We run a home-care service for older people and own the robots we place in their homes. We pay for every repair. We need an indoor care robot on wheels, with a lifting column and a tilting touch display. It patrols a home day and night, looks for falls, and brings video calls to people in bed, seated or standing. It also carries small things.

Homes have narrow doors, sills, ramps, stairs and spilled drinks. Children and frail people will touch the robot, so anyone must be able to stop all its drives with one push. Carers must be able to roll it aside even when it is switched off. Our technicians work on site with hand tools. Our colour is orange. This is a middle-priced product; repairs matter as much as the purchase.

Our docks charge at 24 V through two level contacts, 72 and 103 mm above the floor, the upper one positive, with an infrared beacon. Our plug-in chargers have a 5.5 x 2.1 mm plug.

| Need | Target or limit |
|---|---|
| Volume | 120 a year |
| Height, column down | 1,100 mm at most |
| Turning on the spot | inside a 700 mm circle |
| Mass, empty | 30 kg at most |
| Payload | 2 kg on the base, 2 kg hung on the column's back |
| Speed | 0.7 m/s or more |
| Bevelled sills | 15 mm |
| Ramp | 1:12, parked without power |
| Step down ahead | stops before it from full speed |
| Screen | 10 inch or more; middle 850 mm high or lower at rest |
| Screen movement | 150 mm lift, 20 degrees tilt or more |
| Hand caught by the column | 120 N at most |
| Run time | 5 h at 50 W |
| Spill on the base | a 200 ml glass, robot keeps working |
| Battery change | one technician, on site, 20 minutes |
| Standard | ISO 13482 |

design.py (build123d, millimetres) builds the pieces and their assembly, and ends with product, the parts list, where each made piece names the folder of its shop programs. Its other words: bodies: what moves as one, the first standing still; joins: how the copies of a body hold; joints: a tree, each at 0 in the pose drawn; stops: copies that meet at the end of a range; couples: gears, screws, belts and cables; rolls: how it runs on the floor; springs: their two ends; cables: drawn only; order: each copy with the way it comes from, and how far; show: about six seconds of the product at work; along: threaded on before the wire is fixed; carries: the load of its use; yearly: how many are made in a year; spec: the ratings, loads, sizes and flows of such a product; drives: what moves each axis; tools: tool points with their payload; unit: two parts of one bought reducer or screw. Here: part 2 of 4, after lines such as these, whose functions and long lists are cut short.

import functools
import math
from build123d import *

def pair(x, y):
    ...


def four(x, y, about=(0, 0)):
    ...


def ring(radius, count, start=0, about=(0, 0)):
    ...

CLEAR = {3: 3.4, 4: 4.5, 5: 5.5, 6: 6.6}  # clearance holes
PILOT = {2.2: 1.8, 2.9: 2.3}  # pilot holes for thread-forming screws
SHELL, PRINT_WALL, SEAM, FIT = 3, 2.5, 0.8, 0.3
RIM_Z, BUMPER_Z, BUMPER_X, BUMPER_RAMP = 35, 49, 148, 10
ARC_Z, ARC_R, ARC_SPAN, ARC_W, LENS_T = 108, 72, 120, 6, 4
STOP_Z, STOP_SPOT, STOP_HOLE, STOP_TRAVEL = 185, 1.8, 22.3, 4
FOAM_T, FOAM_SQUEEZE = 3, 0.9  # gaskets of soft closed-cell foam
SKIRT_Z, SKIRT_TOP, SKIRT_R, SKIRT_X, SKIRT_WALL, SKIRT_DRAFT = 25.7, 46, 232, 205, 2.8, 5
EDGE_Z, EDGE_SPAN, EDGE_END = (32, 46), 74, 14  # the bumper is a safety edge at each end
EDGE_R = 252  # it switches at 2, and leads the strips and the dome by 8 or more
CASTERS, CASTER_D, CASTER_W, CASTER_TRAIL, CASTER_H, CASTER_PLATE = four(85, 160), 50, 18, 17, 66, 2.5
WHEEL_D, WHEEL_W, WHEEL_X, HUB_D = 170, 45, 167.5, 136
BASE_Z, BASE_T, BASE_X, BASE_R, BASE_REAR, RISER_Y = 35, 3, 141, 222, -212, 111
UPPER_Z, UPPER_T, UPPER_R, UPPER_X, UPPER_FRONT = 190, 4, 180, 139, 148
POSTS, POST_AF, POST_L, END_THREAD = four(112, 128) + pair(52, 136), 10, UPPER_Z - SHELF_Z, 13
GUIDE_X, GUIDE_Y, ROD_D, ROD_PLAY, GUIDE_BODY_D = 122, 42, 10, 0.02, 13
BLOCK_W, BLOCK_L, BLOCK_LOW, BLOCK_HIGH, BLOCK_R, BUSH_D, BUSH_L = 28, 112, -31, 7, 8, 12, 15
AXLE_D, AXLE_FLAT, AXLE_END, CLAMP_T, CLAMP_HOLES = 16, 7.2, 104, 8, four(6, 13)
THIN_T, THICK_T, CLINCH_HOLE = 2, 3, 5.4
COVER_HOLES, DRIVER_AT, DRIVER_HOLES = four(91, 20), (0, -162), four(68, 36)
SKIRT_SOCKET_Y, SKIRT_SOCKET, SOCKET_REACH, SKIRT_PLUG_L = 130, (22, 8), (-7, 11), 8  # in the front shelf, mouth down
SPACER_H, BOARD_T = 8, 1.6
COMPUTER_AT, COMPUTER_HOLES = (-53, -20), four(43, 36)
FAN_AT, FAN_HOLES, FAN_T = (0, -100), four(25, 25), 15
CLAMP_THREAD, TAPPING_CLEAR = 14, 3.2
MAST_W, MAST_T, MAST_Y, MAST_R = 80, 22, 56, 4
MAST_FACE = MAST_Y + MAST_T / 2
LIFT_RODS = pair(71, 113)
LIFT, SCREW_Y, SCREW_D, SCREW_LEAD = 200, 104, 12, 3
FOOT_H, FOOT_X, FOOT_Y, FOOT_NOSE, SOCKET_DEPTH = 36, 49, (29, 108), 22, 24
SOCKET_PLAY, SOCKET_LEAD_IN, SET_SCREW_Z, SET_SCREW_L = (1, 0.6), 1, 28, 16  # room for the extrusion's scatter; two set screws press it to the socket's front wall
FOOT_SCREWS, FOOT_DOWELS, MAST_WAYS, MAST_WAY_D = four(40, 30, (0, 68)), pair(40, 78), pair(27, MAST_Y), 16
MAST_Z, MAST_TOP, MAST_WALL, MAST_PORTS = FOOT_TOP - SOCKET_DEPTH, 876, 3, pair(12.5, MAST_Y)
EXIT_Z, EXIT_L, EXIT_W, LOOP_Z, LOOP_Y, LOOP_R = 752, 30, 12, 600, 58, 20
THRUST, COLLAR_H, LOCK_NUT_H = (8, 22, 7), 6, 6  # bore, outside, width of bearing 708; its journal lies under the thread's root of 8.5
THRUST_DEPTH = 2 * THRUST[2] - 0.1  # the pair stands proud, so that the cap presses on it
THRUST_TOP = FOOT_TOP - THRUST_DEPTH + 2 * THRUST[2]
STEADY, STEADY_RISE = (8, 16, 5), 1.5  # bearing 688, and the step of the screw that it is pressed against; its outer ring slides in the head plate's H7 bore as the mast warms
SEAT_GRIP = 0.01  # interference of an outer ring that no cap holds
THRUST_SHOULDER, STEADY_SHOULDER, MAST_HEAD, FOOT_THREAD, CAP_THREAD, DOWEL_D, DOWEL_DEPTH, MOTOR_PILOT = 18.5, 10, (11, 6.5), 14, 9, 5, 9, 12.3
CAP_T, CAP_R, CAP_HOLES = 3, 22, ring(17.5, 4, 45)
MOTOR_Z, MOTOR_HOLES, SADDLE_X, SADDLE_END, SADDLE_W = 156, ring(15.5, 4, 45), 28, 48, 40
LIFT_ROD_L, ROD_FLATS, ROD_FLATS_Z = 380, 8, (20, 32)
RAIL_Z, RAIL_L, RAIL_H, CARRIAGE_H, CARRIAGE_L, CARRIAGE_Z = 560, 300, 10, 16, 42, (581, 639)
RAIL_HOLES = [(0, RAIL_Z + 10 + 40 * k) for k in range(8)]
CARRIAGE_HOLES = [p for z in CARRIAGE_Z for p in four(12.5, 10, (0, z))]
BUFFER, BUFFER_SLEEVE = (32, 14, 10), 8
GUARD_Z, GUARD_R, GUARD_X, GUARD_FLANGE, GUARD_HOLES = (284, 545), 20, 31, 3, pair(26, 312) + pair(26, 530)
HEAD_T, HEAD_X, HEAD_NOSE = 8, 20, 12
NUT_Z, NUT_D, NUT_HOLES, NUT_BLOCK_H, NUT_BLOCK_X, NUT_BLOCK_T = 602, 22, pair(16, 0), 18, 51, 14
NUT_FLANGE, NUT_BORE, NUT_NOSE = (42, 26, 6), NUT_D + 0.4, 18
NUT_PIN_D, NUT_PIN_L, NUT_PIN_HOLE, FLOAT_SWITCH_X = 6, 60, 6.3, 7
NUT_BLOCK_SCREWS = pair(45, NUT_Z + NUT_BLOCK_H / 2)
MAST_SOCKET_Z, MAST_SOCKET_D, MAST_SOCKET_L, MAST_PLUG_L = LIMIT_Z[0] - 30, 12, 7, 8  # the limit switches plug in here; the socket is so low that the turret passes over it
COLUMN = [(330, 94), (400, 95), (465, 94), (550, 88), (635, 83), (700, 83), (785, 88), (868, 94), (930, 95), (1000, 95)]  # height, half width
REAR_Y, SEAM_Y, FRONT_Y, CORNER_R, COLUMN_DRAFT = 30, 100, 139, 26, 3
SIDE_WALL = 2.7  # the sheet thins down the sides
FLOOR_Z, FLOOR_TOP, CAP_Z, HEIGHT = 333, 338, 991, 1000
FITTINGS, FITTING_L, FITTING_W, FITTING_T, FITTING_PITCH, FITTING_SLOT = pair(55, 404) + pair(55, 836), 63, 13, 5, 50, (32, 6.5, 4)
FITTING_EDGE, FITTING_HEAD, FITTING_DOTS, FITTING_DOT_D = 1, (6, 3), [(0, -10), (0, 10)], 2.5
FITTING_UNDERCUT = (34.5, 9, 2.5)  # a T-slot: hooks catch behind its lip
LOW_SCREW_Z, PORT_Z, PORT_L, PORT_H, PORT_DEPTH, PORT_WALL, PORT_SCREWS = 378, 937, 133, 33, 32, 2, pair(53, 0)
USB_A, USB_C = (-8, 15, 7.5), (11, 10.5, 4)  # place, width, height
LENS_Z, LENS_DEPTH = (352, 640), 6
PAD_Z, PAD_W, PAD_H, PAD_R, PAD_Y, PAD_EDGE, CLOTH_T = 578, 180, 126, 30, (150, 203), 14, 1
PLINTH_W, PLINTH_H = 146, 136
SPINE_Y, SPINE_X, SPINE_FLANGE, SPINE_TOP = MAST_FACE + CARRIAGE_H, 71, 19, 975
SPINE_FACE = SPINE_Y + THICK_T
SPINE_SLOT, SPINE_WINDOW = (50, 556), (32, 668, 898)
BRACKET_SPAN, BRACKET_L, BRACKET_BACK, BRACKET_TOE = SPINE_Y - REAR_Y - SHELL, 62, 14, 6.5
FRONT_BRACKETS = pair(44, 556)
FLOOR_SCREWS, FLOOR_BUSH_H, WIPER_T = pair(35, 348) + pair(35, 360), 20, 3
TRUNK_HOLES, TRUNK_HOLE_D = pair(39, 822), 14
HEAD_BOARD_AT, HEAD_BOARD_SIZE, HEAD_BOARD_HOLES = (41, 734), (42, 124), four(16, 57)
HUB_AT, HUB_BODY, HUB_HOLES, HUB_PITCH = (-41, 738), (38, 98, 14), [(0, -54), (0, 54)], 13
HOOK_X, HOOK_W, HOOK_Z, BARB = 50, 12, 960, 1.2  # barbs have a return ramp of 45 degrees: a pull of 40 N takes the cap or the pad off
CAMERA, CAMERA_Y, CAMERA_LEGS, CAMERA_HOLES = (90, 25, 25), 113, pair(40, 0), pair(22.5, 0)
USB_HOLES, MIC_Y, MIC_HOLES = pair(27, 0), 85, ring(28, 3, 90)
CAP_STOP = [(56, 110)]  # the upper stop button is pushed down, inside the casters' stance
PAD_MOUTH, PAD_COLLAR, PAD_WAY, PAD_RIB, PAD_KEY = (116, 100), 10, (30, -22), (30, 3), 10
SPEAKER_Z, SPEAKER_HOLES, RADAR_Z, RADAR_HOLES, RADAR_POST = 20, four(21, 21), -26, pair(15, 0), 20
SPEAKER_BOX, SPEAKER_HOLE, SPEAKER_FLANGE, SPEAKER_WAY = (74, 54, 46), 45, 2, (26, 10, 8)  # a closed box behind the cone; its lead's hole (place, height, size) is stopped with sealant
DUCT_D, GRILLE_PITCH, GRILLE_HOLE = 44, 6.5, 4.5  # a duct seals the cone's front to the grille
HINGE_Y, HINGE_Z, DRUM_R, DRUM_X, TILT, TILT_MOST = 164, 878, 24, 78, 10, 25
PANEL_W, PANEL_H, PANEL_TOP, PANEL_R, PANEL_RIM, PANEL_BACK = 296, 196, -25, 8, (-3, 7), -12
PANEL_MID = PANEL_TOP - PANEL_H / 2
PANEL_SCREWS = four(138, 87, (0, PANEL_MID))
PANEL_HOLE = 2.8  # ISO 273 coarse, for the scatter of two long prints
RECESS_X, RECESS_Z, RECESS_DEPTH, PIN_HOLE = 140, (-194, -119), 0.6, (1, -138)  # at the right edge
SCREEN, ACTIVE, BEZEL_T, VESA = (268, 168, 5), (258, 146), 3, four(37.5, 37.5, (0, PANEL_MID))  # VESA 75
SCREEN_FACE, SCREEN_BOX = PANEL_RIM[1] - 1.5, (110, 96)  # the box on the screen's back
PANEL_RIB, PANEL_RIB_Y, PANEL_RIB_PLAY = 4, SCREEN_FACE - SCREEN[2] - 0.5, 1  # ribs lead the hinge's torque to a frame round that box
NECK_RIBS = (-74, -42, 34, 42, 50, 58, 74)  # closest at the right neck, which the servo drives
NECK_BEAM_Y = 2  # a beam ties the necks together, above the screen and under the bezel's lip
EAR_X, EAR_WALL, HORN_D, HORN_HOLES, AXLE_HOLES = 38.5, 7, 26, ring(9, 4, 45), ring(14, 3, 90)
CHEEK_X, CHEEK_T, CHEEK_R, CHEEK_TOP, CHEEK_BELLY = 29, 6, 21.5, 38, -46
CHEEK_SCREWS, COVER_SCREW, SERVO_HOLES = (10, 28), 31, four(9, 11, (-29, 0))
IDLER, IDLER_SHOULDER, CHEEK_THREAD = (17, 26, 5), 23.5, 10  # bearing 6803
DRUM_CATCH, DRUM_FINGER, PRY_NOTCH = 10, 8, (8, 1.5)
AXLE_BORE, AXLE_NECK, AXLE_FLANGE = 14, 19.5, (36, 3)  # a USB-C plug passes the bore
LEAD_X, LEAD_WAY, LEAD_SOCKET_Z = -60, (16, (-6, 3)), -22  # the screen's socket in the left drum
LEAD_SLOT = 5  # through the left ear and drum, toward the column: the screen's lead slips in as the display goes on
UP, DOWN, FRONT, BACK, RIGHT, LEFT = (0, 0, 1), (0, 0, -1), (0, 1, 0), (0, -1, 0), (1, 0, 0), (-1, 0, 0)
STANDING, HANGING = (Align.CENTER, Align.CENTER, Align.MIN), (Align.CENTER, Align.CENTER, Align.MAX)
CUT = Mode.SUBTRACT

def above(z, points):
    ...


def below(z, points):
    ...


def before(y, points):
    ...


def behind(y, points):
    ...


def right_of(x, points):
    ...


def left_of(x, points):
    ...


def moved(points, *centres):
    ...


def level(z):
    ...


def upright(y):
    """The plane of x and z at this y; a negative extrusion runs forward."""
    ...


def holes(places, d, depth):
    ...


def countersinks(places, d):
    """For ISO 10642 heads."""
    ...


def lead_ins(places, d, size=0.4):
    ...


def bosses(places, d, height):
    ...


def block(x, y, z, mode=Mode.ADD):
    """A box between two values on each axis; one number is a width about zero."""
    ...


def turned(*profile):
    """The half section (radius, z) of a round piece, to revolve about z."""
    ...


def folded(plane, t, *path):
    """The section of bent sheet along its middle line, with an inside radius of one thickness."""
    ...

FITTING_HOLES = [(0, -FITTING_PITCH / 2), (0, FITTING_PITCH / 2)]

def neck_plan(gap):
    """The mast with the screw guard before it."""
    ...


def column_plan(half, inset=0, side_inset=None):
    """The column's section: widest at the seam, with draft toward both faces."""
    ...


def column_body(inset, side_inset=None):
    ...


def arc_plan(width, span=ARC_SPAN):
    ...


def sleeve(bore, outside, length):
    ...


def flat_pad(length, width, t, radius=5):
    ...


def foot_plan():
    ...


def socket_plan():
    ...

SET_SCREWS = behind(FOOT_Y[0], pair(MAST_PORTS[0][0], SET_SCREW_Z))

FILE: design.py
def make_mast_foot():
    centre = above(FOOT_H, [(0, SCREW_Y)])
    with BuildPart() as foot:
        extrude(foot_plan(), amount=FOOT_H)
        extrude(level(FOOT_H) * socket_plan(), amount=-SOCKET_DEPTH, mode=CUT)
        chamfer(foot.faces().sort_by(Axis.Z)[-1].inner_wires()[0].edges(), SOCKET_LEAD_IN)
        holes(SET_SCREWS, 5, SET_SCREW_L)
        holes(centre, THRUST[1], THRUST_DEPTH)
        holes(centre, THRUST_SHOULDER, FOOT_H)
        lead_ins(centre, THRUST[1])
        holes(above(FOOT_H, moved(CAP_HOLES, (0, SCREW_Y))), 3, CAP_THREAD)
        holes(below(0, MAST_WAYS), MAST_WAY_D, FOOT_H - SOCKET_DEPTH)
        holes(below(0, MAST_PORTS), CLEAR[6], FOOT_H - SOCKET_DEPTH)
        holes(below(0, MAST_PORTS), *MAST_HEAD)
        holes(below(0, FOOT_SCREWS), 6, FOOT_THREAD)
        holes(below(0, FOOT_DOWELS), DOWEL_D, DOWEL_DEPTH + 0.6)
    return foot.part


def make_bearing_cap():
    """Open to the back, so that it slides in once the screw stands in the foot with its bearings locked."""
    with BuildPart() as cap:
        with BuildSketch():
            Circle(CAP_R + 1)
            Circle(THRUST_SHOULDER / 2, mode=CUT)
            Rectangle(SCREW_D + 1, 2 * CAP_R, align=(Align.CENTER, Align.MAX), mode=CUT)
            with Locations(*CAP_HOLES):
                Circle(CLEAR[3] / 2, mode=CUT)
        extrude(amount=CAP_T)
    return cap.part


SADDLE_H = UPPER_Z - MOTOR_Z
SADDLE_PATH = [(-SADDLE_END, SADDLE_H - THIN_T / 2), (THIN_T / 2 - SADDLE_X, SADDLE_H - THIN_T / 2), (THIN_T / 2 - SADDLE_X, THIN_T / 2),
               (SADDLE_X - THIN_T / 2, THIN_T / 2), (SADDLE_X - THIN_T / 2, SADDLE_H - THIN_T / 2), (SADDLE_END, SADDLE_H - THIN_T / 2)]
SADDLE_HOLES = [(x, y - SCREW_Y) for x, y in FOOT_SCREWS[2:]]


def make_motor_bracket():
    with BuildPart() as bracket:
        extrude(folded(Plane.XZ, THIN_T, *SADDLE_PATH), amount=SADDLE_W / 2, both=True)
        holes(above(THIN_T, [(0, 0)]), MOTOR_PILOT, THIN_T)
        holes(above(THIN_T, MOTOR_HOLES), CLEAR[3], THIN_T)
        holes(above(SADDLE_H, SADDLE_HOLES), CLEAR[6], THIN_T)
    return bracket.part


def make_lift_rod():
    r = ROD_D / 2
    with BuildPart() as rod:
        revolve(turned((0, 0), (r - 0.5, 0), (r, 0.5), (r, LIFT_ROD_L - 1), (r - 1, LIFT_ROD_L), (0, LIFT_ROD_L)), Axis.Z)
        holes(below(0, [(0, 0)]), 6, END_THREAD)
        for side in (1, -1):  # for a spanner
            block((side * ROD_FLATS / 2, side * ROD_D), ROD_D, ROD_FLATS_Z, CUT)
    return rod.part


def make_screw_guard():
    with BuildPart() as guard:
        with BuildSketch(level(GUARD_Z[0])):
            with Locations((0, MAST_FACE)):
                Rectangle(2 * GUARD_X, GUARD_FLANGE, align=(Align.CENTER, Align.MIN))
            for r, mode in ((GUARD_R, Mode.ADD), (GUARD_R - PRINT_WALL, CUT)):
                with Locations((0, SCREW_Y)):
                    Circle(r, mode=mode)
                    Rectangle(2 * r, SCREW_Y - MAST_FACE, align=(Align.CENTER, Align.MAX), mode=mode)
        extrude(amount=GUARD_Z[1] - GUARD_Z[0])
        places = before(MAST_FACE + GUARD_FLANGE, GUARD_HOLES)
        holes(places, CLEAR[3], GUARD_FLANGE)
        countersinks(places, 3)
    return guard.part


def make_lift_buffer():
    with BuildPart() as buffer:
        with BuildSketch():
            RectangleRounded(*BUFFER[:2], 2)
            Circle(BUFFER_SLEEVE / 2 - 0.3, mode=CUT)
        extrude(amount=BUFFER[2])
    return buffer.part


def make_head_plate():
    centre = above(HEAD_T, [(0, SCREW_Y)])
    with BuildPart() as plate:
        with BuildSketch() as plan:
            side = [(HEAD_X, MAST_Y - MAST_T / 2), (HEAD_X, MAST_FACE), (HEAD_NOSE, MAST_FACE + HEAD_X - HEAD_NOSE), (HEAD_NOSE, SCREW_Y)]
            Polygon(*side, *[(-x, y) for x, y in side[::-1]], align=None)
            fillet([v for v in plan.vertices() if v.Y < SCREW_Y], 6)
            with Locations((0, SCREW_Y)):
                Circle(HEAD_NOSE)
        extrude(amount=HEAD_T)
        holes(centre, STEADY[1], HEAD_T)
        lead_ins(centre + below(0, [(0, SCREW_Y)]), STEADY[1])
        holes(above(HEAD_T, MAST_PORTS), CLEAR[6], HEAD_T)
    return plate.part


FLOAT_SWITCH = before(NUT_NOSE, [(FLOAT_SWITCH_X, NUT_BLOCK_H / 2)])


def make_nut_bracket():
    """Its origin lies on the lead screw, where the nut's flange bears."""
    back = SPINE_FACE - SCREW_Y
    with BuildPart() as bracket:
        with BuildSketch() as plan:
            side = [(NUT_BLOCK_X, back), (NUT_BLOCK_X, back + NUT_BLOCK_T), (22, back + NUT_BLOCK_T), (22, NUT_NOSE)]
            Polygon(*side, *[(-x, y) for x, y in side[::-1]], align=None)
            fillet([v for v in plan.vertices() if abs(v.X) < 30], 7)
            fillet([v for v in plan.vertices() if abs(v.X) > 50], 2)
        extrude(amount=NUT_BLOCK_H)
        holes(above(NUT_BLOCK_H, [(0, 0)]), NUT_BORE, NUT_BLOCK_H)
        lead_ins(below(0, [(0, 0)]), NUT_BORE, 0.8)
        holes(above(NUT_BLOCK_H, NUT_HOLES), NUT_PIN_HOLE, NUT_BLOCK_H)
        holes(FLOAT_SWITCH, 3, 5.5)
        holes(behind(back, [(x, z - NUT_Z) for x, z in NUT_BLOCK_SCREWS]), 5, NUT_BLOCK_T)
    return bracket.part


# ---------------------------------------------------------------- Column

SPINE_PATH = [(THICK_T / 2 - SPINE_X, SPINE_Y + SPINE_FLANGE), (THICK_T / 2 - SPINE_X, SPINE_Y + THICK_T / 2),
              (SPINE_X - THICK_T / 2, SPINE_Y + THICK_T / 2), (SPINE_X - THICK_T / 2, SPINE_Y + SPINE_FLANGE)]
CHEEK_HOLES = [p for z in CHEEK_SCREWS for p in pair(CHEEK_X + CHEEK_T / 2, HINGE_Z + z)]
SPINE_PLAIN = [(CLEAR[3], CARRIAGE_HOLES + moved(FITTING_HOLES, *FITTINGS, *FRONT_BRACKETS) + FLOOR_SCREWS + CHEEK_HOLES + moved(CAMERA_LEGS, (0, PORT_Z))),
               (CLEAR[5], NUT_BLOCK_SCREWS), (TRUNK_HOLE_D, TRUNK_HOLES)]
SPINE_TAPPED = moved(PORT_SCREWS, (0, PORT_Z)) + moved(HEAD_BOARD_HOLES, HEAD_BOARD_AT) + moved(HUB_HOLES, HUB_AT)


def spine_openings():
    """The guard passes in the slot, the head plate in the window."""
    with BuildSketch() as plan:
        with Locations((0, SPINE_SLOT[1])):
            RectangleRounded(SPINE_SLOT[0], SPINE_SLOT[1] - FLOOR_TOP + 10, 6, align=(Align.CENTER, Align.MAX))
        with Locations((0, SPINE_WINDOW[1])):
            RectangleRounded(SPINE_WINDOW[0], SPINE_WINDOW[2] - SPINE_WINDOW[1], 4, align=(Align.CENTER, Align.MIN))
        with Locations(*pair(HOOK_X, HOOK_Z)):
            RectangleRounded(HOOK_W + 4, 8, 1.5, align=(Align.CENTER, Align.MAX))
        for d, points in SPINE_PLAIN:
            with Locations(*points):
                Circle(d / 2)
    return plan.sketch


def make_spine():
    with BuildPart() as spine:
        extrude(folded(level(FLOOR_TOP), THICK_T, *SPINE_PATH), amount=SPINE_TOP - FLOOR_TOP, dir=UP)
        extrude(upright(SPINE_Y) * spine_openings(), amount=THICK_T, dir=FRONT, mode=CUT)
        holes(behind(SPINE_Y, SPINE_TAPPED), 3, THICK_T)
    return spine.part


BRACKET_PATH = [(-BRACKET_TOE, (THICK_T - BRACKET_SPAN) / 2), (BRACKET_BACK - THICK_T / 2, (THICK_T - BRACKET_SPAN) / 2),
                (BRACKET_BACK - THICK_T / 2, (BRACKET_SPAN - THICK_T) / 2), (-BRACKET_TOE, (BRACKET_SPAN - THICK_T) / 2)]


def make_shell_bracket():
    with BuildPart() as bracket:
        extrude(folded(Plane.XY, THICK_T, *BRACKET_PATH), amount=BRACKET_L / 2, both=True)
        holes(before(BRACKET_SPAN / 2, FITTING_HOLES), 3, BRACKET_SPAN)
    return bracket.part

def make_column_floor():
    half, lip = COLUMN[0][1], SHELL + FIT + 0.2
    with BuildPart() as floor:
        extrude(level(FLOOR_Z) * column_plan(half), amount=FLOOR_TOP - FLOOR_Z)
        fillet(floor.edges().group_by(Axis.Z)[0], 4)
        extrude(level(FLOOR_TOP) * (column_plan(half, lip) - column_plan(half, lip + 2)), amount=6)
        bosses(above(FLOOR_TOP, LIFT_RODS), BUSH_D + 7, FLOOR_BUSH_H)
        for x, _ in FLOOR_SCREWS[:2]:
            block((x - 7, x + 7), (SPINE_FACE, SPINE_FACE + 12), (FLOOR_TOP, FLOOR_TOP + 28))
        for y, way in ((REAR_Y + SHELL, 1), (FRONT_Y - SHELL, -1)):
            block(18, (y, y + 8 * way), (FLOOR_TOP, LOW_SCREW_Z + 9))
        extrude(level(FLOOR_Z) * neck_plan(1.5), amount=FLOOR_TOP - FLOOR_Z, mode=CUT)
        holes(above(FLOOR_TOP + FLOOR_BUSH_H, LIFT_RODS), BUSH_D, FLOOR_BUSH_H)
        holes(above(FLOOR_TOP, LIFT_RODS), ROD_D + 1, FLOOR_TOP - FLOOR_Z)
        holes(behind(SPINE_FACE, FLOOR_SCREWS), PILOT[2.9], 11)
        holes(behind(REAR_Y + SHELL, [(0, LOW_SCREW_Z)]) + before(FRONT_Y - SHELL, [(0, LOW_SCREW_Z)]), 6, 8)
    return floor.part


def make_neck_wiper():
    with BuildPart() as wiper:
        extrude(neck_plan(3.8) - neck_plan(-0.4), amount=WIPER_T)
    return wiper.part


def column_half(y0, y1):
    with BuildPart() as half:
        add(column_body(0))
        add(column_body(SHELL, SIDE_WALL), mode=CUT)
        block(300, (y0, y1), (FLOOR_TOP + FIT, CAP_Z - FIT), Mode.INTERSECT)
    return half.part


def rear_openings():
    with BuildSketch() as plan:
        with Locations((0, PORT_Z)):
            SlotOverall(PORT_L + 2 * (PORT_WALL + FIT), PORT_H + 2 * (PORT_WALL + FIT))
    return plan.sketch


def front_openings():
    with BuildSketch() as plan:
        with Locations((0, PORT_Z)):
            SlotOverall(CAMERA[0] + 6.6, CAMERA[2] + 6.6)
        with Locations((0, HINGE_Z)):
            RectangleRounded(2 * EAR_X + 1, 2 * CHEEK_R + 7, 3.2)
    return plan.sketch


REAR_HOLES = [(CLEAR[3], moved(FITTING_HOLES, *FITTINGS)), (CLEAR[5], [(0, LOW_SCREW_Z)])]
FRONT_HOLES = [(CLEAR[3], moved(FITTING_HOLES, *FRONT_BRACKETS) + pair(CHEEK_X + CHEEK_T / 2, HINGE_Z + COVER_SCREW)), (CLEAR[5], [(0, LOW_SCREW_Z)]), (10, moved([PAD_WAY], (0, PAD_Z)))]


def make_rear_shell():
    with BuildPart() as shell:
        add(column_half(0, SEAM_Y - SEAM / 2))
        extrude(upright(REAR_Y) * rear_openings(), amount=6, both=True, mode=CUT)
        for d, points in REAR_HOLES:
            holes(behind(REAR_Y - 1, points), d, SHELL + 2)
    return shell.part


LENS_NOTCH = SEAM_Y - SEAM / 2 + LENS_T + 0.2


def make_front_shell():
    with BuildPart() as shell:
        add(column_half(SEAM_Y + SEAM / 2, 200))
        extrude(upright(FRONT_Y) * front_openings(), amount=6, both=True, mode=CUT)
        block(300, (SEAM_Y, LENS_NOTCH), (LENS_Z[0] - 0.5, LENS_Z[1] + 0.5), CUT)
        for d, points in FRONT_HOLES:
            holes(before(FRONT_Y + 1, points), d, SHELL + 2)
    return shell.part


def make_side_lens():
    """A light guide in the seam; it follows the waist. Its x is the column's x, its y the height."""
    seam = [e for e in column_body(0).edges() if abs(e.center().Y - SEAM_Y) < 0.01 and e.center().X > 0 and e.length > 500][0]
    edge = [seam.intersect(level(LENS_Z[0] + k * (LENS_Z[1] - LENS_Z[0]) / 8))[0] for k in range(9)]
    outer, inner = [(v.X, v.Z) for v in edge], [(v.X - LENS_DEPTH, v.Z) for v in edge]
    with BuildPart() as lens:
        with BuildSketch():
            with BuildLine():
                Spline(*outer)
                Spline(*inner)
                Line(outer[0], inner[0])
                Line(outer[-1], inner[-1])
            make_face()
        extrude(amount=LENS_T / 2, both=True)
    return lens.part


def make_slotted_fitting():
    with BuildPart() as fitting:
        with BuildSketch():
            SlotOverall(FITTING_L, FITTING_W, rotation=90)
        extrude(amount=FITTING_T)
        fillet(fitting.edges().group_by(Axis.Z)[-1], FITTING_EDGE)
        with BuildSketch(level(FITTING_T)):
            SlotOverall(*FITTING_SLOT[:2], rotation=90)
        extrude(amount=-FITTING_SLOT[2], mode=CUT)
        with BuildSketch(level(FITTING_T - FITTING_SLOT[2])):
            SlotOverall(*FITTING_UNDERCUT[:2], rotation=90)
        extrude(amount=FITTING_UNDERCUT[2], mode=CUT)
        holes(above(FITTING_T, FITTING_DOTS), FITTING_DOT_D, FITTING_T)
        holes(above(FITTING_T, FITTING_HOLES), CLEAR[3], FITTING_T)
        holes(above(FITTING_T, FITTING_HOLES), *FITTING_HEAD)
    return fitting.part


def make_port_pocket():
    """Its origin lies on the rear shell's outer face; the pocket runs in along -z."""
    reach, floor = SPINE_Y - REAR_Y, PORT_DEPTH + PRINT_WALL
    with BuildPart() as pocket:
        for grow, amount in ((PORT_WALL + 1.5, 1), (PORT_WALL, -floor)):
            with BuildSketch():
                SlotOverall(PORT_L + 2 * grow, PORT_H + 2 * grow)
            extrude(amount=amount)
        with BuildSketch(level(1)):
            SlotOverall(PORT_L, PORT_H)
        extrude(amount=-PORT_DEPTH - 1, mode=CUT)
        fillet(pocket.faces().sort_by(Axis.Z)[-1].inner_wires()[0].edges(), 1.8)
        bosses(below(-floor, PORT_SCREWS), 9, reach - floor)
        bosses(below(-floor, USB_HOLES), 7, 8)
        holes(above(-PORT_DEPTH, PORT_SCREWS), CLEAR[3], reach)
        holes(below(-floor - 8, USB_HOLES), PILOT[2.9], 8.5)
        with BuildSketch(level(-PORT_DEPTH)):
            with Locations((USB_A[0], 0)):
                Rectangle(*USB_A[1:])
            with Locations((USB_C[0], 0)):
                SlotOverall(*USB_C[1:])
        extrude(amount=-PRINT_WALL, mode=CUT)
    return pocket.part


def make_camera_bezel():
    """Its origin lies behind the camera; it looks along z."""
    legs = CAMERA_Y - SPINE_FACE
    with BuildPart() as bezel:
        with BuildSketch(level(-3)):
            SlotOverall(CAMERA[0] + 6, CAMERA[2] + 6)
        extrude(amount=FRONT_Y + 4 - CAMERA_Y)
        with BuildSketch():
            SlotOverall(CAMERA[0] + 0.6, CAMERA[2] + 0.6)
        extrude(amount=40, mode=CUT)
        fillet(bezel.edges().group_by(Axis.Z)[-1], 1)
        bosses(below(-3, CAMERA_LEGS), 10, legs - 3)
        holes(below(-legs, CAMERA_LEGS), PILOT[2.9], 12)
        holes(above(0, CAMERA_HOLES), CLEAR[3], 3)
        holes(above(0, [(0, 0)]), 14, 3)
    return bezel.part


def make_top_cap():
    half, lip, roof = COLUMN[-1][1], SHELL + 3 * FIT, HEIGHT - 3
    with BuildPart() as cap:
        extrude(level(CAP_Z) * column_plan(half), amount=HEIGHT - CAP_Z)
        fillet(cap.edges().group_by(Axis.Z)[-1], 7)
        extrude(level(CAP_Z) * column_plan(half, lip), amount=-6)
        extrude(level(CAP_Z - 6) * column_plan(half, lip + 2), amount=roof - CAP_Z + 6, mode=CUT)
        with BuildSketch(level(HEIGHT)):
            with Locations((0, MIC_Y)):
                Circle(31)
        extrude(amount=-0.8, mode=CUT)
        holes(above(HEIGHT, ring(21, 20, 0, (0, MIC_Y))), 3, 3)  # microphone ports
        holes(above(HEIGHT, CAP_STOP), STOP_HOLE, 3)
        bosses(below(roof, moved(MIC_HOLES, (0, MIC_Y))), 6, 5)
        holes(below(roof - 5, moved(MIC_HOLES, (0, MIC_Y))), PILOT[2.2], 5.5)
        for x, _ in pair(HOOK_X, 0):  # each hook sits on the spine and catches in its slot; a stiff tongue behind the spine keeps it there
            block((x - HOOK_W / 2, x + HOOK_W / 2), (SPINE_Y - 4, SPINE_FACE + 2), (SPINE_TOP, roof + 1))
            with BuildSketch(Plane.YZ.offset(x)):
                y, z = SPINE_FACE + 0.1, HOOK_Z + 0.1
                Polygon((y, SPINE_TOP), (y, z), (y - BARB - 0.1, z - BARB - 0.1), (y - BARB - 0.1, z - 2), (y + 0.6, z - 7), (y + 1.9, z - 7), (y + 1.9, SPINE_TOP), align=None)
                y = SPINE_Y - 0.2
                Polygon((SPINE_Y - 4, SPINE_TOP), (SPINE_Y - 4, z - 1), (y - 1.5, z - 1), (y, z + 3), (y, SPINE_TOP), align=None)
            extrude(amount=HOOK_W / 2, both=True)
    return cap.part


PLINTH_FLOOR, PAD_SEAT = FRONT_Y + 3, PAD_Y[0] + PAD_COLLAR
BAFFLE_Y, RADAR_Y = PLINTH_FLOOR + SPEAKER_BOX[2], PLINTH_FLOOR + RADAR_POST
SPEAKER_SEATS, RADAR_SEATS = moved(SPEAKER_HOLES, (0, PAD_Z + SPEAKER_Z)), moved(RADAR_HOLES, (0, PAD_Z + RADAR_Z))
SPEAKER_LEAD = below(PAD_Z + SPEAKER_Z - SPEAKER_BOX[1] / 2, [(SPEAKER_WAY[0], PLINTH_FLOOR + SPEAKER_WAY[1])])[0]


def make_pad_back():
    """The plinth of the pad; it carries the speaker and the radar."""
    screws = moved(FITTING_HOLES, *FRONT_BRACKETS)
    with BuildPart() as back:
        for y, less, mode in ((FRONT_Y - 5, 0, Mode.ADD), (PLINTH_FLOOR, 9, CUT)):
            with BuildSketch(upright(y)):
                with Locations((0, PAD_Z)):
                    RectangleRounded(PLINTH_W - 2 * less, PLINTH_H - 2 * less, 22 - less)
            extrude(amount=y - PAD_Y[0], mode=mode)
        add(column_body(-FIT), mode=CUT)
        bosses(before(FRONT_Y, screws), 10, 1)
        for less, mode in ((0, Mode.ADD), (PRINT_WALL, CUT)):
            with BuildSketch(upright(PLINTH_FLOOR)):
                with Locations((0, PAD_Z + SPEAKER_Z)):
                    RectangleRounded(SPEAKER_BOX[0] - 2 * less, SPEAKER_BOX[1] - 2 * less, 6 - less)
            extrude(amount=less - SPEAKER_BOX[2], mode=mode)
        bosses(behind(BAFFLE_Y, SPEAKER_SEATS), 8, 12)
        holes(before(BAFFLE_Y, [(0, PAD_Z + SPEAKER_Z)]), SPEAKER_HOLE, PRINT_WALL)
        holes([SPEAKER_LEAD], SPEAKER_WAY[2], PRINT_WALL)
        bosses(before(PLINTH_FLOOR, RADAR_SEATS), 7, RADAR_POST)
        holes(before(BAFFLE_Y, SPEAKER_SEATS) + before(RADAR_Y, RADAR_SEATS), PILOT[2.9], 10)
        holes(before(PLINTH_FLOOR, screws), CLEAR[3], 3)
        holes(before(PLINTH_FLOOR, moved([PAD_WAY], (0, PAD_Z))), 10, 3)
        for side in (1, -1):
            for z in (PAD_Z - 24, PAD_Z + 24):
                with BuildSketch(level(z)):
                    x, y = PAD_MOUTH[0] / 2 - 0.1, PAD_SEAT - 0.1
                    hook = [(x, PLINTH_FLOOR), (x, y), (x + BARB + 0.1, y + BARB + 0.1), (x + BARB + 0.1, y + 2), (x - 0.6, y + 7), (x - 1.8, y + 7), (x - 1.8, PLINTH_FLOOR)]
                    Polygon(*[(side * u, v) for u, v in hook[::side]], align=None)
                extrude(amount=HOOK_W / 2, both=True)
            with BuildSketch(Plane.YZ):  # ribs carry the pad by its mouth
                z = PAD_MOUTH[1] / 2 - 0.2
                rib = [(PLINTH_FLOOR, z - PAD_RIB[1]), (PAD_SEAT, z - PAD_RIB[1]), (PAD_SEAT, z - 1), (PAD_SEAT - 2, z), (PLINTH_FLOOR, z)]
                Polygon(*[(u, PAD_Z + side * v) for u, v in rib[::side]], align=None)
            extrude(amount=PAD_RIB[0] / 2, both=True)
        low = PAD_Z - PAD_MOUTH[1] / 2
        block(PAD_KEY, (PLINTH_FLOOR, PAD_SEAT - 2), (low - PRINT_WALL, low + 1))  # a key, so that the grille faces the speaker
    return back.part


@functools.cache
def pad_body(inset):
    """The pad as a solid; its origin lies on the plinth, and it rises along z."""
    with BuildPart() as body:
        with BuildSketch():
            RectangleRounded(PAD_W - 2 * inset, PAD_H - 2 * inset, PAD_R - inset)
        extrude(amount=PAD_Y[1] - PAD_Y[0] - inset)
        fillet(body.edges().group_by(Axis.Z)[-1], PAD_EDGE - inset)
    return body.part


def make_pad_core():
    depth = PAD_Y[1] - PAD_Y[0]
    with BuildPart() as room:
        add(pad_body(CLOTH_T + PRINT_WALL))
        split(bisect_by=level(PRINT_WALL), keep=Keep.TOP)
        fillet(room.edges().group_by(Axis.Z)[0], 4)
    with BuildPart() as core:
        add(pad_body(CLOTH_T))
        fillet(core.edges().group_by(Axis.Z)[0], 6)
        add(room.part, mode=CUT)
        for grow, mode in ((2 * PRINT_WALL, Mode.ADD), (0, CUT)):
            with BuildSketch():
                RectangleRounded(PAD_MOUTH[0] + grow, PAD_MOUTH[1] + grow, 8 + grow / 2)
            extrude(amount=PAD_COLLAR, mode=mode)
        block(PAD_KEY + 2 * FIT, (0, PAD_MOUTH[1] / 2 + PRINT_WALL + FIT), (0, PAD_COLLAR), CUT)
        with BuildSketch(level(BAFFLE_Y + SPEAKER_FLANGE + FOAM_T - FOAM_SQUEEZE - PAD_Y[0])):  # the duct
            with Locations((0, -SPEAKER_Z)):
                Circle(DUCT_D / 2 + PRINT_WALL)
                Circle(DUCT_D / 2, mode=CUT)
        extrude(until=Until.NEXT)
        grille = [(0, 0)] + [p for k in (1, 2, 3) for p in ring(k * GRILLE_PITCH, 6 * k)]
        holes(above(depth, moved(grille, (0, -SPEAKER_Z))), GRILLE_HOLE, 5)
    return core.part


def make_speaker_gasket():
    return sleeve(DUCT_D - 1, DUCT_D + 2 * PRINT_WALL + 1, FOAM_T)


def make_pad_cloth():
    with BuildPart() as cloth:
        add(pad_body(0))
        add(pad_body(CLOTH_T), mode=CUT)
        split(bisect_by=level(6), keep=Keep.TOP)
    return cloth.part


# ---------------------------------------------------------------- Hinge and display: their origins lie on the hinge's axis

CHEEK_BACK, CHEEK_STEP = SPINE_FACE - HINGE_Y, FRONT_Y - SHELL - HINGE_Y
CHEEK_EDGE_HOLES = left_of(CHEEK_BACK, [(y, CHEEK_T / 2) for y in CHEEK_SCREWS]) + right_of(CHEEK_STEP, [(COVER_SCREW, CHEEK_T / 2)])
AXLE_SEAT, AXLE_SHOULDER = IDLER[0] - 0.02, EAR_X + EAR_WALL - CHEEK_X - CHEEK_T  # the axle slips into its bearing by hand


def cheek_plan():
    """Its x runs forward, its y up."""
    with BuildSketch() as plan:
        Polygon((CHEEK_BACK, 0), (CHEEK_BELLY - CHEEK_R, 0), (CHEEK_BELLY, -CHEEK_R), (0, -CHEEK_R), (0, CHEEK_R), (CHEEK_STEP, CHEEK_R), (CHEEK_STEP, CHEEK_TOP), (CHEEK_BACK, CHEEK_TOP), align=None)
        fillet([v for v in plan.vertices() if CHEEK_BACK < v.X < 0 and v.Y < CHEEK_TOP], 3.2)
        Circle(CHEEK_R)
    return plan.sketch


def cheek_blank():
    with BuildPart() as cheek:
        extrude(cheek_plan(), amount=CHEEK_T)
        holes(CHEEK_EDGE_HOLES, 3, CHEEK_THREAD)
    return cheek.part


def make_servo_cheek():
    with BuildPart() as cheek:
        add(cheek_blank())
        holes(above(CHEEK_T, [(0, 0)]), HORN_D + 1, CHEEK_T)
        holes(above(CHEEK_T, SERVO_HOLES), CLEAR[3], CHEEK_T)
        countersinks(above(CHEEK_T, SERVO_HOLES), 3)
    return cheek.part


def make_idler_cheek():
    with BuildPart() as cheek:
        add(cheek_blank())
        holes(below(0, [(0, 0)]), IDLER[1] - SEAT_GRIP, IDLER[2])
        holes(below(0, [(0, 0)]), IDLER_SHOULDER, CHEEK_T)
        lead_ins(below(0, [(0, 0)]), IDLER[1])
    return cheek.part


def make_hinge_axle():
    """Hollow, for the display's cable. Its origin lies under the flange."""
    bore, seat, neck, flange, shoulder = AXLE_BORE / 2, AXLE_SEAT / 2, AXLE_NECK / 2, AXLE_FLANGE[0] / 2, AXLE_SHOULDER
    with BuildPart() as axle:
        revolve(turned((bore, AXLE_FLANGE[1]), (bore, -shoulder - CHEEK_T), (seat - 0.5, -shoulder - CHEEK_T), (seat, 0.5 - shoulder - CHEEK_T), (seat, -shoulder),
                       (neck, -shoulder), (neck, 0), (flange, 0), (flange, AXLE_FLANGE[1])), Axis.Z)
        holes(above(AXLE_FLANGE[1], AXLE_HOLES), TAPPING_CLEAR, AXLE_FLANGE[1])
    return axle.part


def make_hinge_cover():
    back, half, inner = FRONT_Y - HINGE_Y, EAR_X - 0.7, CHEEK_X + CHEEK_T + FIT
    screws = before(back + PRINT_WALL, pair(CHEEK_X + CHEEK_T / 2, COVER_SCREW))
    with BuildPart() as cover:
        block(2 * half, (back, back + PRINT_WALL), (-DRUM_R - 6, CHEEK_TOP))
        for r, width, mode in ((DRUM_R, half, Mode.ADD), (CHEEK_R + FIT, inner, CUT), (HORN_D / 2 + 1, half, CUT)):
            with BuildSketch(Plane.YZ):
                Circle(r)
                Rectangle(-back, 2 * r, align=(Align.MAX, Align.CENTER))
            extrude(amount=width, both=True, mode=mode)
        block(2 * inner, (back, back + 4), (CHEEK_R, CHEEK_R + 1.2), CUT)
        holes(screws, CLEAR[3], PRINT_WALL)
    return cover.part


def panel_body(inset):
    """The display's housing as a solid, with its crowned back."""
    with BuildPart() as body:
        for y, less in ((PANEL_RIM[0], 0), (PANEL_RIM[0] - 4.5, 0.3), (PANEL_BACK + 1.5, 0.65), (PANEL_BACK, 1)):
            with BuildSketch(upright(y + inset)):
                with Locations((0, PANEL_MID)):
                    RectangleRounded(PANEL_W - 2 * inset - 150 * less, PANEL_H - 2 * inset - 70 * less, PANEL_R - inset + 14 * less)
        loft()
        extrude(body.faces().sort_by(Axis.Y)[-1], amount=PANEL_RIM[1] - PANEL_RIM[0], dir=FRONT)
        if not inset:
            split(bisect_by=upright(PANEL_RIM[1]), keep=Keep.TOP)
    return body.part


def panel_ribs():
    """A frame round the screen's box, and ribs from it up into both necks. The screen's lead passes a gap in its top."""
    half = SCREEN_BOX[1] / 2 + PANEL_RIB_PLAY
    top, hanging = PANEL_MID + half, (Align.CENTER, Align.MAX)
    with BuildSketch() as plan:
        with Locations((0, PANEL_MID)), GridLocations(0, 2 * half + PANEL_RIB, 1, 2):
            Rectangle(2 * NECK_RIBS[-1] + PANEL_RIB, PANEL_RIB)
        with Locations((LEAD_X - PANEL_RIB, PANEL_TOP)):
            Rectangle(LEAD_WAY[0], PANEL_TOP - top, align=hanging, mode=CUT)
        for x in NECK_RIBS:
            with Locations((x, PANEL_TOP)):
                Rectangle(PANEL_RIB, PANEL_TOP - (top if abs(x) < SCREEN_BOX[0] / 2 else PANEL_MID - half), align=hanging)
    return plan.sketch


def make_display_housing():
    end = DRUM_X - 2
    with BuildPart() as recess:
        block((RECESS_X, PANEL_W), (PANEL_BACK, PANEL_RIM[1] - 2), RECESS_Z)
        add(panel_body(RECESS_DEPTH), mode=CUT)
    with BuildPart() as hollow:
        add(panel_body(PRINT_WALL))
        extrude(upright(PANEL_RIB_Y) * panel_ribs(), amount=PANEL_RIB_Y - PANEL_BACK, dir=BACK, mode=CUT)
        block((NECK_RIBS[1] - PANEL_RIB / 2, end), (PANEL_BACK, NECK_BEAM_Y), (PANEL_MID + SCREEN[1] / 2 + PANEL_RIB_PLAY, PANEL_TOP), CUT)
    with BuildPart() as housing:
        add(panel_body(0))
        add(recess.part, mode=CUT)
        holes(right_of(PANEL_W / 2, [PIN_HOLE]), 2, PRINT_WALL + 1)
        for side in (1, -1):
            block((side * EAR_X, side * end), (-9, PANEL_RIM[1]), (PANEL_TOP - 16, 0))
        bosses(right_of(EAR_X, [(0, 0)]) + left_of(-EAR_X, [(0, 0)]), 2 * DRUM_R, end - EAR_X)
        add(hollow.part, mode=CUT)
        holes(right_of(end, [(0, 0)]) + left_of(-end, [(0, 0)]), 2 * (DRUM_R - PRINT_WALL), end - EAR_X - EAR_WALL)
        holes(right_of(end - DRUM_CATCH, [(0, 0)]) + left_of(DRUM_CATCH - end, [(0, 0)]), 2 * (DRUM_R - PRINT_WALL + 0.9), 4)
        block((LEAD_X - LEAD_WAY[0] / 2, LEAD_X + LEAD_WAY[0] / 2), LEAD_WAY[1], (PANEL_TOP - 14, 0), CUT)  # way for the cable
        with Locations(Rot(-TILT, 0, 0)):
            block((-end, -EAR_X), (-DRUM_R, 0), LEAD_SLOT, CUT)
        for side in (1, -1):  # a blade lifts each cap here
            block((side * (end - PRY_NOTCH[1]), side * end), (0, DRUM_R), PRY_NOTCH[0], CUT)
        holes(right_of(EAR_X + EAR_WALL, HORN_HOLES), CLEAR[3], EAR_WALL)
        holes(left_of(-EAR_X - EAR_WALL, [(0, 0)]), AXLE_NECK + 0.2, EAR_WALL)
        holes([left_of(-EAR_X - EAR_WALL, [(0, 0)])[0] * Pos(x, y) for x, y in AXLE_HOLES], PILOT[2.9], EAR_WALL)
        bosses(before(PANEL_RIM[0] + 0.5, PANEL_SCREWS), 9, 4.5)
        holes(behind(-10, PANEL_SCREWS), 4.8, 8.5)
        holes(behind(-10, PANEL_SCREWS), PANEL_HOLE, 12)
        holes(behind(PANEL_BACK, VESA), CLEAR[4], PRINT_WALL)
    return housing.part


def screen_frame(outside, inside, radius):
    with BuildSketch() as plan:
        RectangleRounded(*outside, radius)
        RectangleRounded(*inside, 1, mode=CUT)
    return plan.sketch


def make_display_bezel():
    """The front of the display"""
    with BuildPart() as bezel:
        extrude(upright(PANEL_RIM[1]) * Pos(0, PANEL_MID) * screen_frame((PANEL_W, PANEL_H), ACTIVE, PANEL_R), amount=BEZEL_T, dir=FRONT)
        fillet(bezel.faces().sort_by(Axis.Y)[-1].outer_wire().edges(), 2.5)
        lip = [(PANEL_W - 2 * less, PANEL_H - 2 * less) for less in (PRINT_WALL + FIT, PRINT_WALL + FIT + 2)]
        extrude(upright(PANEL_RIM[1]) * Pos(0, PANEL_MID) * screen_frame(*lip, PANEL_R - PRINT_WALL), amount=4.5, dir=BACK)
        bosses(behind(PANEL_RIM[1], PANEL_SCREWS), 6.5, 5)
        holes(behind(PANEL_RIM[1] - 5, PANEL_SCREWS), PILOT[2.2], 6.8)
    return bezel.part


def make_display_gasket():
    with BuildPart() as gasket:
        extrude(screen_frame(SCREEN[:2], (ACTIVE[0] + 1, ACTIVE[1] + 4), 2), amount=2)
    return gasket.part


def make_drum_cap():
    plug, tip = DRUM_R - PRINT_WALL - 0.1, -DRUM_CATCH - 3.5
    with BuildPart() as cap:
        revolve(turned((0, 0), (plug - 1.2, 0), (plug - 1.2, tip), (plug - 0.3, tip), (plug + 0.7, -DRUM_CATCH - 1), (plug + 0.7, -DRUM_CATCH - 0.6), (plug, 0.1 - DRUM_CATCH),
                       (plug, 0), (DRUM_R, 0), (DRUM_R, 2), (0, 2)), Axis.Z)
        with PolarLocations((DRUM_R + DRUM_FINGER) / math.sqrt(2), 4):  # four fingers are left to spring
            Box(DRUM_R, DRUM_R, -tip, rotation=(0, 0, 45), align=HANGING, mode=CUT)
        fillet(cap.edges().group_by(Axis.Z)[-1], 1.5)
    return cap.part


# ---------------------------------------------------------------- Standard parts


def hex_socket(top, across, depth):
    with BuildSketch(level(top)) as socket:
        RegularPolygon(across / 2, 6, major_radius=False)
    extrude(socket.sketch, amount=-depth, mode=CUT)


def shank(d, length):
    return [(0, -length), (0.38 * d, -length), (d / 2, 0.12 * d - length)]


@functools.cache
def cap_screw(d, length):
    r = {3: 5.5, 4: 7, 5: 8.5, 6: 10}[d] / 2
    with BuildPart() as screw:
        revolve(turned(*shank(d, length), (d / 2, 0), (r, 0), (r, 0.9 * d), (r - 0.1 * d, d), (0, d)), Axis.Z)
        hex_socket(d, max(d - 1, 2.5), 0.55 * d)
    return screw.part


@functools.cache
def button_screw(d, length):
    r, h = {3: 5.7, 4: 7.6, 5: 9.5}[d] / 2, 0.55 * d
    with BuildPart() as screw:
        with BuildSketch(Plane.XZ):
            with BuildLine():
                Polyline((0.4 * r, h), (0, h), *shank(d, length), (d / 2, 0), (r, 0), (r, 0.15 * h))
                ThreePointArc((r, 0.15 * h), (0.74 * r, 0.65 * h), (0.4 * r, h))
            make_face()
        revolve(axis=Axis.Z)
        hex_socket(h, 0.5 + d / 2, 0.6 * h)
    return screw.part


@functools.cache
def sunk_screw(d, length):
    with BuildPart() as screw:
        revolve(turned(*shank(d, length), (d / 2, -0.62 * d), (1.12 * d, 0), (0, 0)), Axis.Z)
        hex_socket(0, 0.5 + d / 2, 0.4 * d)
    return screw.part


def set_screw(d, length):
    with BuildPart() as screw:
        revolve(turned(*shank(d, length), (d / 2, 0), (0, 0)), Axis.Z)
        hex_socket(0, d / 2, 1.2 * d)
    return screw.part


def shoulder_screw():
    """ISO 7379; its origin lies under the shoulder."""
    with BuildPart() as screw:
        add(round_part((5, -9.5, 0), (NUT_PIN_D, 0, NUT_PIN_L), (10, NUT_PIN_L, NUT_PIN_L + 4.5)))
        hex_socket(NUT_PIN_L + 4.5, 3, 2.5)
    return screw.part


@functools.cache
def tapping_screw(d, length):
    with BuildPart() as screw:
        revolve(turned((0, -length), (0.1 * d, -length), (d / 2, 0.8 * d - length), (d / 2, 0), (0.95 * d, 0), (0.95 * d, 0.48 * d), (0.62 * d, 0.83 * d), (0, 0.83 * d)), Axis.Z)
        block(d, 0.2 * d, (0.4 * d, d), CUT)
        block(0.2 * d, d, (0.4 * d, d), CUT)
    return screw.part


@functools.cache
def brass_insert(d, length):
    with BuildPart() as insert:
        revolve(turned((d / 2, 0), (d / 2, -length), ((d + 1) / 2, -length), ((d + 1) / 2, 0)), Axis.Z)
    return insert.part


@functools.cache
def hex_nut(d, across, height):
    with BuildPart() as nut:
        with BuildSketch():
            RegularPolygon(across / 2, 6, major_radius=False)
            Circle(d / 2, mode=CUT)
        extrude(amount=height)
    return nut.part


@functools.cache
def round_part(*steps):
    """A stepped round part along z; each step is (diameter, from, to)."""
    with BuildPart() as part:
        for d, z0, z1 in steps:
            bosses(above(z0, [(0, 0)]), d, z1 - z0)
    return part.part


@functools.cache
def board_spacer():
    with BuildPart() as spacer:
        with BuildSketch():
            RegularPolygon(2.75, 6, major_radius=False)
        extrude(amount=SPACER_H)
        Cylinder(1.5, 5, align=HANGING)
        holes(above(SPACER_H, [(0, 0)]), 3, 6)
    return spacer.part


@functools.cache
def clinch_nut():
    with BuildPart() as nut:
        add(round_part((7.4, 0, 4.5), (CLINCH_HOLE + 0.05, -1.5, 0)))
        holes(above(4.5, [(0, 0)]), 4, 6)
    return nut.part


def inner_ring(bore, outside, width):
    return sleeve(bore, bore + 0.32 * (outside - bore), width)


def outer_ring(bore, outside, width):
    return sleeve(bore + 0.32 * (outside - bore) + 0.1, outside, width)


def cable_bush(hole, wall, panel):
    """Split, with a barb behind the panel."""
    r, barb = hole / 2 - 0.05, -panel - 0.1
    with BuildPart() as bush:
        revolve(turned((r - wall, 1.5), (r - wall, barb - 2), (r - 0.3, barb - 2), (r + 0.65, barb), (r, barb), (r, 0), (r + 2, 0), (r + 2, 1.5)), Axis.Z)
        block(hole / 6, (0, hole), (barb - 2, 1.5), CUT)
    return bush.part


def sleeve_grommet(hole, length):
    r = hole / 2
    with BuildPart() as grommet:
        revolve(turned((r - 1.2, 1.5), (r - 1.2, -length), (r + 0.3, -length), (r + 0.3, 0), (r + 2, 0), (r + 2, 1.5)), Axis.Z)
    return grommet.part


def oval_grommet():
    with BuildPart() as grommet:
        for grow, z, height, mode in ((4, 0, 1.5, Mode.ADD), (0.2, -MAST_WALL, MAST_WALL, Mode.ADD), (2, -MAST_WALL - 1.5, 1.5, Mode.ADD), (-3, -MAST_WALL - 1.5, MAST_WALL + 3, CUT)):
            with BuildSketch(level(z)):
                SlotOverall(EXIT_L + grow, EXIT_W + grow)
            extrude(amount=height, mode=mode)
    return grommet.part


# ---------------------------------------------------------------- Bought units


def hub_stator():
    """Axle with its flat, and the wound stator with the brake; z points out of the robot."""
    end = AXLE_END - WHEEL_X
    with BuildPart() as stator:
        add(round_part((AXLE_D, end, 18), (116, -11, 11), (18.5, -30, -23)))
        block((-AXLE_D, -AXLE_FLAT), AXLE_D, (end, -30), CUT)
    return stator.part


def hub_rotor():
    r, half, bore = HUB_D / 2, WHEEL_W / 2, AXLE_D / 2 + 0.03
    with BuildPart() as rotor:
        revolve(turned((bore, -half), (24, -half), (28, 3 - half), (r, 3 - half), (r, half - 3), (28, half - 3), (24, half), (0, half), (0, 19), (bore, 19), (bore, 12),
                       (18, 12), (18, 16), (59, 16), (59, -16), (18, -16), (18, -12), (bore, -12)), Axis.Z)
    return rotor.part


def tyre():
    with BuildPart() as part:
        add(sleeve(HUB_D, WHEEL_D, WHEEL_W))
        fillet(part.edges().filter_by(GeomType.CIRCLE).group_by(SortBy.RADIUS)[-1], 10)
        with Locations((0, 0, 14), (0, 0, WHEEL_W - 17)):
            add(sleeve(WHEEL_D - 4, WHEEL_D + 2, 3), mode=CUT)
    return part.part


def caster_plate():
    with BuildPart() as plate:
        with BuildSketch():
            RectangleRounded(50, 50, 5)
            with Locations(*four(19, 19)):
                Circle(CLEAR[4] / 2, mode=CUT)
        extrude(amount=-CASTER_PLATE)
        add(round_part((32, -6.5, -CASTER_PLATE), (10, -11, -6.5), (16, -13, -10.6)))
    return plate.part


CASTER_AXLE = (-CASTER_TRAIL, CASTER_D / 2 - CASTER_H)


def caster_fork():
    half = CASTER_W / 2 + 0.5
    with BuildPart() as fork:
        add(round_part((34, -10.5, -6.55)))
        with BuildSketch(Plane.YZ):
            Polygon((-12, -10), (CASTER_AXLE[0] - 7, CASTER_AXLE[1]), (CASTER_AXLE[0] + 6, CASTER_AXLE[1] - 3.6), (12, -10), align=None)
            with Locations(CASTER_AXLE):
                Circle(7)
        extrude(amount=half + 2, both=True)
        block(2 * half, 80, (-60, -10.5), CUT)
        bosses(right_of(-half - 4, [CASTER_AXLE]), 6, 2 * half + 8)
        holes(above(0, [(0, 0)]), 10.06, 11)
    return fork.part

def caster_wheel():
    with BuildPart() as wheel:
        add(sleeve(6.06, CASTER_D, CASTER_W))
        fillet(wheel.edges().filter_by(GeomType.CIRCLE).group_by(SortBy.RADIUS)[-1], 4)
    return wheel.part


def wheel_driver():
    with BuildPart() as driver:
        block(148, 97, (0, 2))
        block(124, 97, (2, 26))
        with Locations((0, 0, 26)), GridLocations(10, 0, 12, 1):
            Box(2, 97, 5, align=STANDING)
        holes(above(2, DRIVER_HOLES), CLEAR[3], 2)
    return driver.part


def computer():
    with BuildPart() as unit:
        block(100, 84, (0, BOARD_T))
        block(76, 84, (BOARD_T, 16))
        block((38, 50), 50, (BOARD_T, 16))
        block(62, 58, (16, 33))
        holes(above(33, [(0, 0)]), 46, 8)
        bosses(above(25, [(0, 0)]), 20, 7)
        holes(above(BOARD_T, COMPUTER_HOLES), 3.2, BOARD_T)
    return unit.part


def fan():
    with BuildPart() as unit:
        with BuildSketch():
            RectangleRounded(60, 60, 4)
            Circle(28, mode=CUT)
            Circle(13)
            with PolarLocations(20.5, 7):
                Rectangle(18, 6, rotation=15)
            with Locations(*FAN_HOLES):
                Circle(CLEAR[4] / 2, mode=CUT)
        extrude(amount=FAN_T)
    return unit.part


def lidar():
    with BuildPart() as unit:
        add(flat_pad(55.6, 55.6, 23, 6))
        bosses(above(23, [(0, 0)]), 46, 18)
        holes(below(0, four(21.5, 21.5)), 3, 7)
    return unit.part


def stop_switch():
    with BuildPart() as switch:
        add(round_part((28, 2, 9), (22, -16, 2), (21, -40, -16)))
        holes(above(9, [(0, 0)]), 14.1, 20)
    return switch.part


def stop_button():
    with BuildPart() as button:
        add(round_part((34, 9 + STOP_TRAVEL, 25), (14, -4, 9 + STOP_TRAVEL)))
        fillet(button.edges().group_by(Axis.Z)[-1], 7)
    return button.part


def skirt_socket():
    """Its flange bears under the shelf, and two barbed wings spring out above it; z points to its mouth."""
    (length, width), (back, mouth) = SKIRT_SOCKET, SOCKET_REACH
    with BuildPart() as socket:
        block(length, width, (back, mouth))
        block(length + 6, width, (0, 1.5))
        with BuildSketch(Plane.XZ):
            Polygon((length / 2 + 0.8, -BASE_T - 0.1), (-length / 2 - 0.8, -BASE_T - 0.1), (-length / 2, back), (length / 2, back), align=None)
        extrude(amount=2, both=True)
        with BuildSketch(Plane.YZ):  # the plug's latch catches behind this ramp
            Polygon((-width / 2, mouth), (-width / 2 - 0.8, mouth - 3), (-width / 2, mouth - 3), align=None)
        extrude(amount=2, both=True)
        block(length - 2, width - 2, (mouth - 9, mouth), CUT)
    return socket.part


def skirt_plug():
    """Its origin lies on the socket's mouth."""
    (length, width), side = SKIRT_SOCKET, -SKIRT_SOCKET[1] / 2
    with BuildPart() as plug:
        block(length, width, (0, SKIRT_PLUG_L))
        block(length - 2.1, width - 2.1, (-8.5, 0))
        with BuildSketch(Plane.YZ):
            Polygon((side, SKIRT_PLUG_L), (side - 2, SKIRT_PLUG_L), (side - 2, -5), (side - 1, -5), (side - 0.1, -3.8), (side - 0.1, -3.05), (side - 1, -3.05), (side - 1, SKIRT_PLUG_L - 2),
                    (side, SKIRT_PLUG_L - 2), align=None)
        extrude(amount=2, both=True)
    return plug.part


def mast_socket():
    """It snaps into the mast's wall."""
    r, barb = MAST_SOCKET_D / 2 - 0.05, -MAST_WALL - 0.1
    with BuildPart() as socket:
        revolve(turned((0, -MAST_SOCKET_L), (r - 0.3, -MAST_SOCKET_L), (r + 0.65, barb), (r, barb), (r, 0), (r + 1, 0), (r + 1, 0.8), (3.5, 0.8), (3.5, -3), (4, -3), (4, -5.5), (0, -5.5)), Axis.Z)
    return socket.part


def mast_plug():
    """In the socket's frame; a bead on its nose snaps in."""
    with BuildPart() as plug:
        revolve(turned((0, -5), (3.3, -5), (3.9, -3.05), (3.45, -3.05), (3.45, 0.8), (5, 0.8), (5, MAST_PLUG_L), (0, MAST_PLUG_L)), Axis.Z)
    return plug.part


def charge_jack():
    with BuildPart() as jack:
        add(round_part((10, 0, 2), (8, -8, 0), (6.5, -13, -8)))
        holes(above(2, [(0, 0)]), 5.6, 10)
        bosses(above(-8, [(0, 0)]), 2, 7)
    return jack.part


def step_sensor():
    with BuildPart() as sensor:
        add(round_part((24, -5, 0), (16, 0, 18)))
        fillet(sensor.edges().group_by(Axis.Z)[0], 3)
        holes(below(-5, [(0, 0)]), 10, 1)
    return sensor.part


def safety_edge():
    """A rubber profile with a contact strip inside, as it lies on the skirt's wall."""
    low, high = [(SKIRT_R - (SKIRT_TOP - z) * math.tan(math.radians(SKIRT_DRAFT)), z) for z in EDGE_Z]
    with BuildPart() as edge:
        with BuildSketch(Plane.XZ) as section:
            Polygon(low, (EDGE_R, EDGE_Z[0]), (EDGE_R, EDGE_Z[1]), high, align=None)
            fillet(section.vertices().group_by(Axis.X)[-1], 3)
        revolve(axis=Axis.Z, revolution_arc=EDGE_SPAN)
        with BuildSketch() as plan:  # its end caps are rounded
            Circle(EDGE_R + 0.1)
            Polygon((0, 0), (2 * EDGE_R, 0), ring(2 * EDGE_R, 1, EDGE_SPAN)[0], align=None, mode=Mode.INTERSECT)
            fillet([v for v in plan.vertices() if math.hypot(v.X, v.Y) > SKIRT_R], EDGE_END)
        extrude(amount=BUMPER_Z, mode=Mode.INTERSECT)
    return edge.part


def arch_light():
    with BuildPart() as light:
        extrude(arc_plan(ARC_W + 6), amount=-2)
    return light.part


def lead_screw():
    """Its origin lies on the upper thrust bearing; the collar between bears on the thread's end."""
    top, end = MAST_TOP - THRUST_TOP, -2 * THRUST[2] - LOCK_NUT_H - 1
    return round_part((6, -52, end), (THRUST[0], end, COLLAR_H), (SCREW_D, COLLAR_H, top), (STEADY_SHOULDER, top, top + STEADY_RISE), (STEADY[0], top, top + HEAD_T))


def lock_nut():
    """Its nose bears on the inner ring alone."""
    with BuildPart() as nut:
        add(hex_nut(THRUST[0], 14, LOCK_NUT_H - 1))
        with Locations((0, 0, LOCK_NUT_H - 1)):
            add(sleeve(THRUST[0], SCREW_D, 1))
    return nut.part


def lift_nut():
    with BuildPart() as nut:
        with BuildSketch():
            Circle(NUT_FLANGE[0] / 2)
            Rectangle(*NUT_FLANGE[:2], mode=Mode.INTERSECT)
        extrude(amount=-NUT_FLANGE[2])
        Cylinder(NUT_D / 2, NUT_BLOCK_H + 2, align=STANDING)
        holes(below(-NUT_FLANGE[2], [(0, 0)]), SCREW_D + 0.1, 30)
        holes(above(0, NUT_HOLES), 5, NUT_FLANGE[2])
    return nut.part


def coupling():
    with BuildPart() as part:
        Cylinder(10, 25, align=STANDING)
        holes(above(25, [(0, 0)]), 6, 25)
        with Locations((0, 0, 9), (0, 0, 15)):
            add(sleeve(17, 21, 1), mode=CUT)
    return part.part


def lift_motor():
    with BuildPart() as motor:
        add(round_part((12, 0, 3), (37, -22, 0), (35, -68, -22), (33, -82, -68)))
        holes(above(3, [(0, 0)]), 6.06, 16)
        holes(above(0, MOTOR_HOLES), 3, 6)
    return motor.part


def lift_rail():
    """MGN15; its y runs down the mast."""
    places = above(RAIL_H, [(0, RAIL_Z - z) for _, z in RAIL_HOLES])
    with BuildPart() as rail:
        block(15, (-RAIL_L, 0), (0, RAIL_H))
        for side in (1, -1):
            block((side * 6, side * 8), (-RAIL_L, 0), (5.5, 8), CUT)
        holes(places, 3.5, RAIL_H)
        holes(places, 6, 4.5)
    return rail.part


def lift_carriage():
    with BuildPart() as carriage:
        block(32, CARRIAGE_L, (4, CARRIAGE_H))
        block(15.06, CARRIAGE_L, (0, RAIL_H + 0.03), CUT)
        for side in (1, -1):
            block((side * 6.03, side * 8), CARRIAGE_L, (5.53, 7.97))
        holes(above(CARRIAGE_H, four(12.5, 10)), 3, 4)
    return carriage.part


def limit_switch():
    with BuildPart() as switch:
        block(12, (-5, 22), (0, 6))
        holes(above(6, [(0, 0)]), CLEAR[3], 6)
    return switch.part


def servo_case():
    with BuildPart() as case:
        block((CHEEK_X - 44, CHEEK_X), (-44.5, 13.5), 33.5)
        fillet(case.edges().filter_by(Axis.X), 3)
        holes(right_of(CHEEK_X, [(0, 0)]), 10.06, 14)
        holes(right_of(CHEEK_X, SERVO_HOLES), 3, 6)
    return case.part


def servo_horn():
    with BuildPart() as horn:
        bosses(right_of(CHEEK_X + 0.1, [(0, 0)]), HORN_D, EAR_X - CHEEK_X - 0.1)
        bosses(right_of(CHEEK_X - 13, [(0, 0)]), 10, 14)
        holes(right_of(EAR_X, HORN_HOLES), 3, 7)
    return horn.part
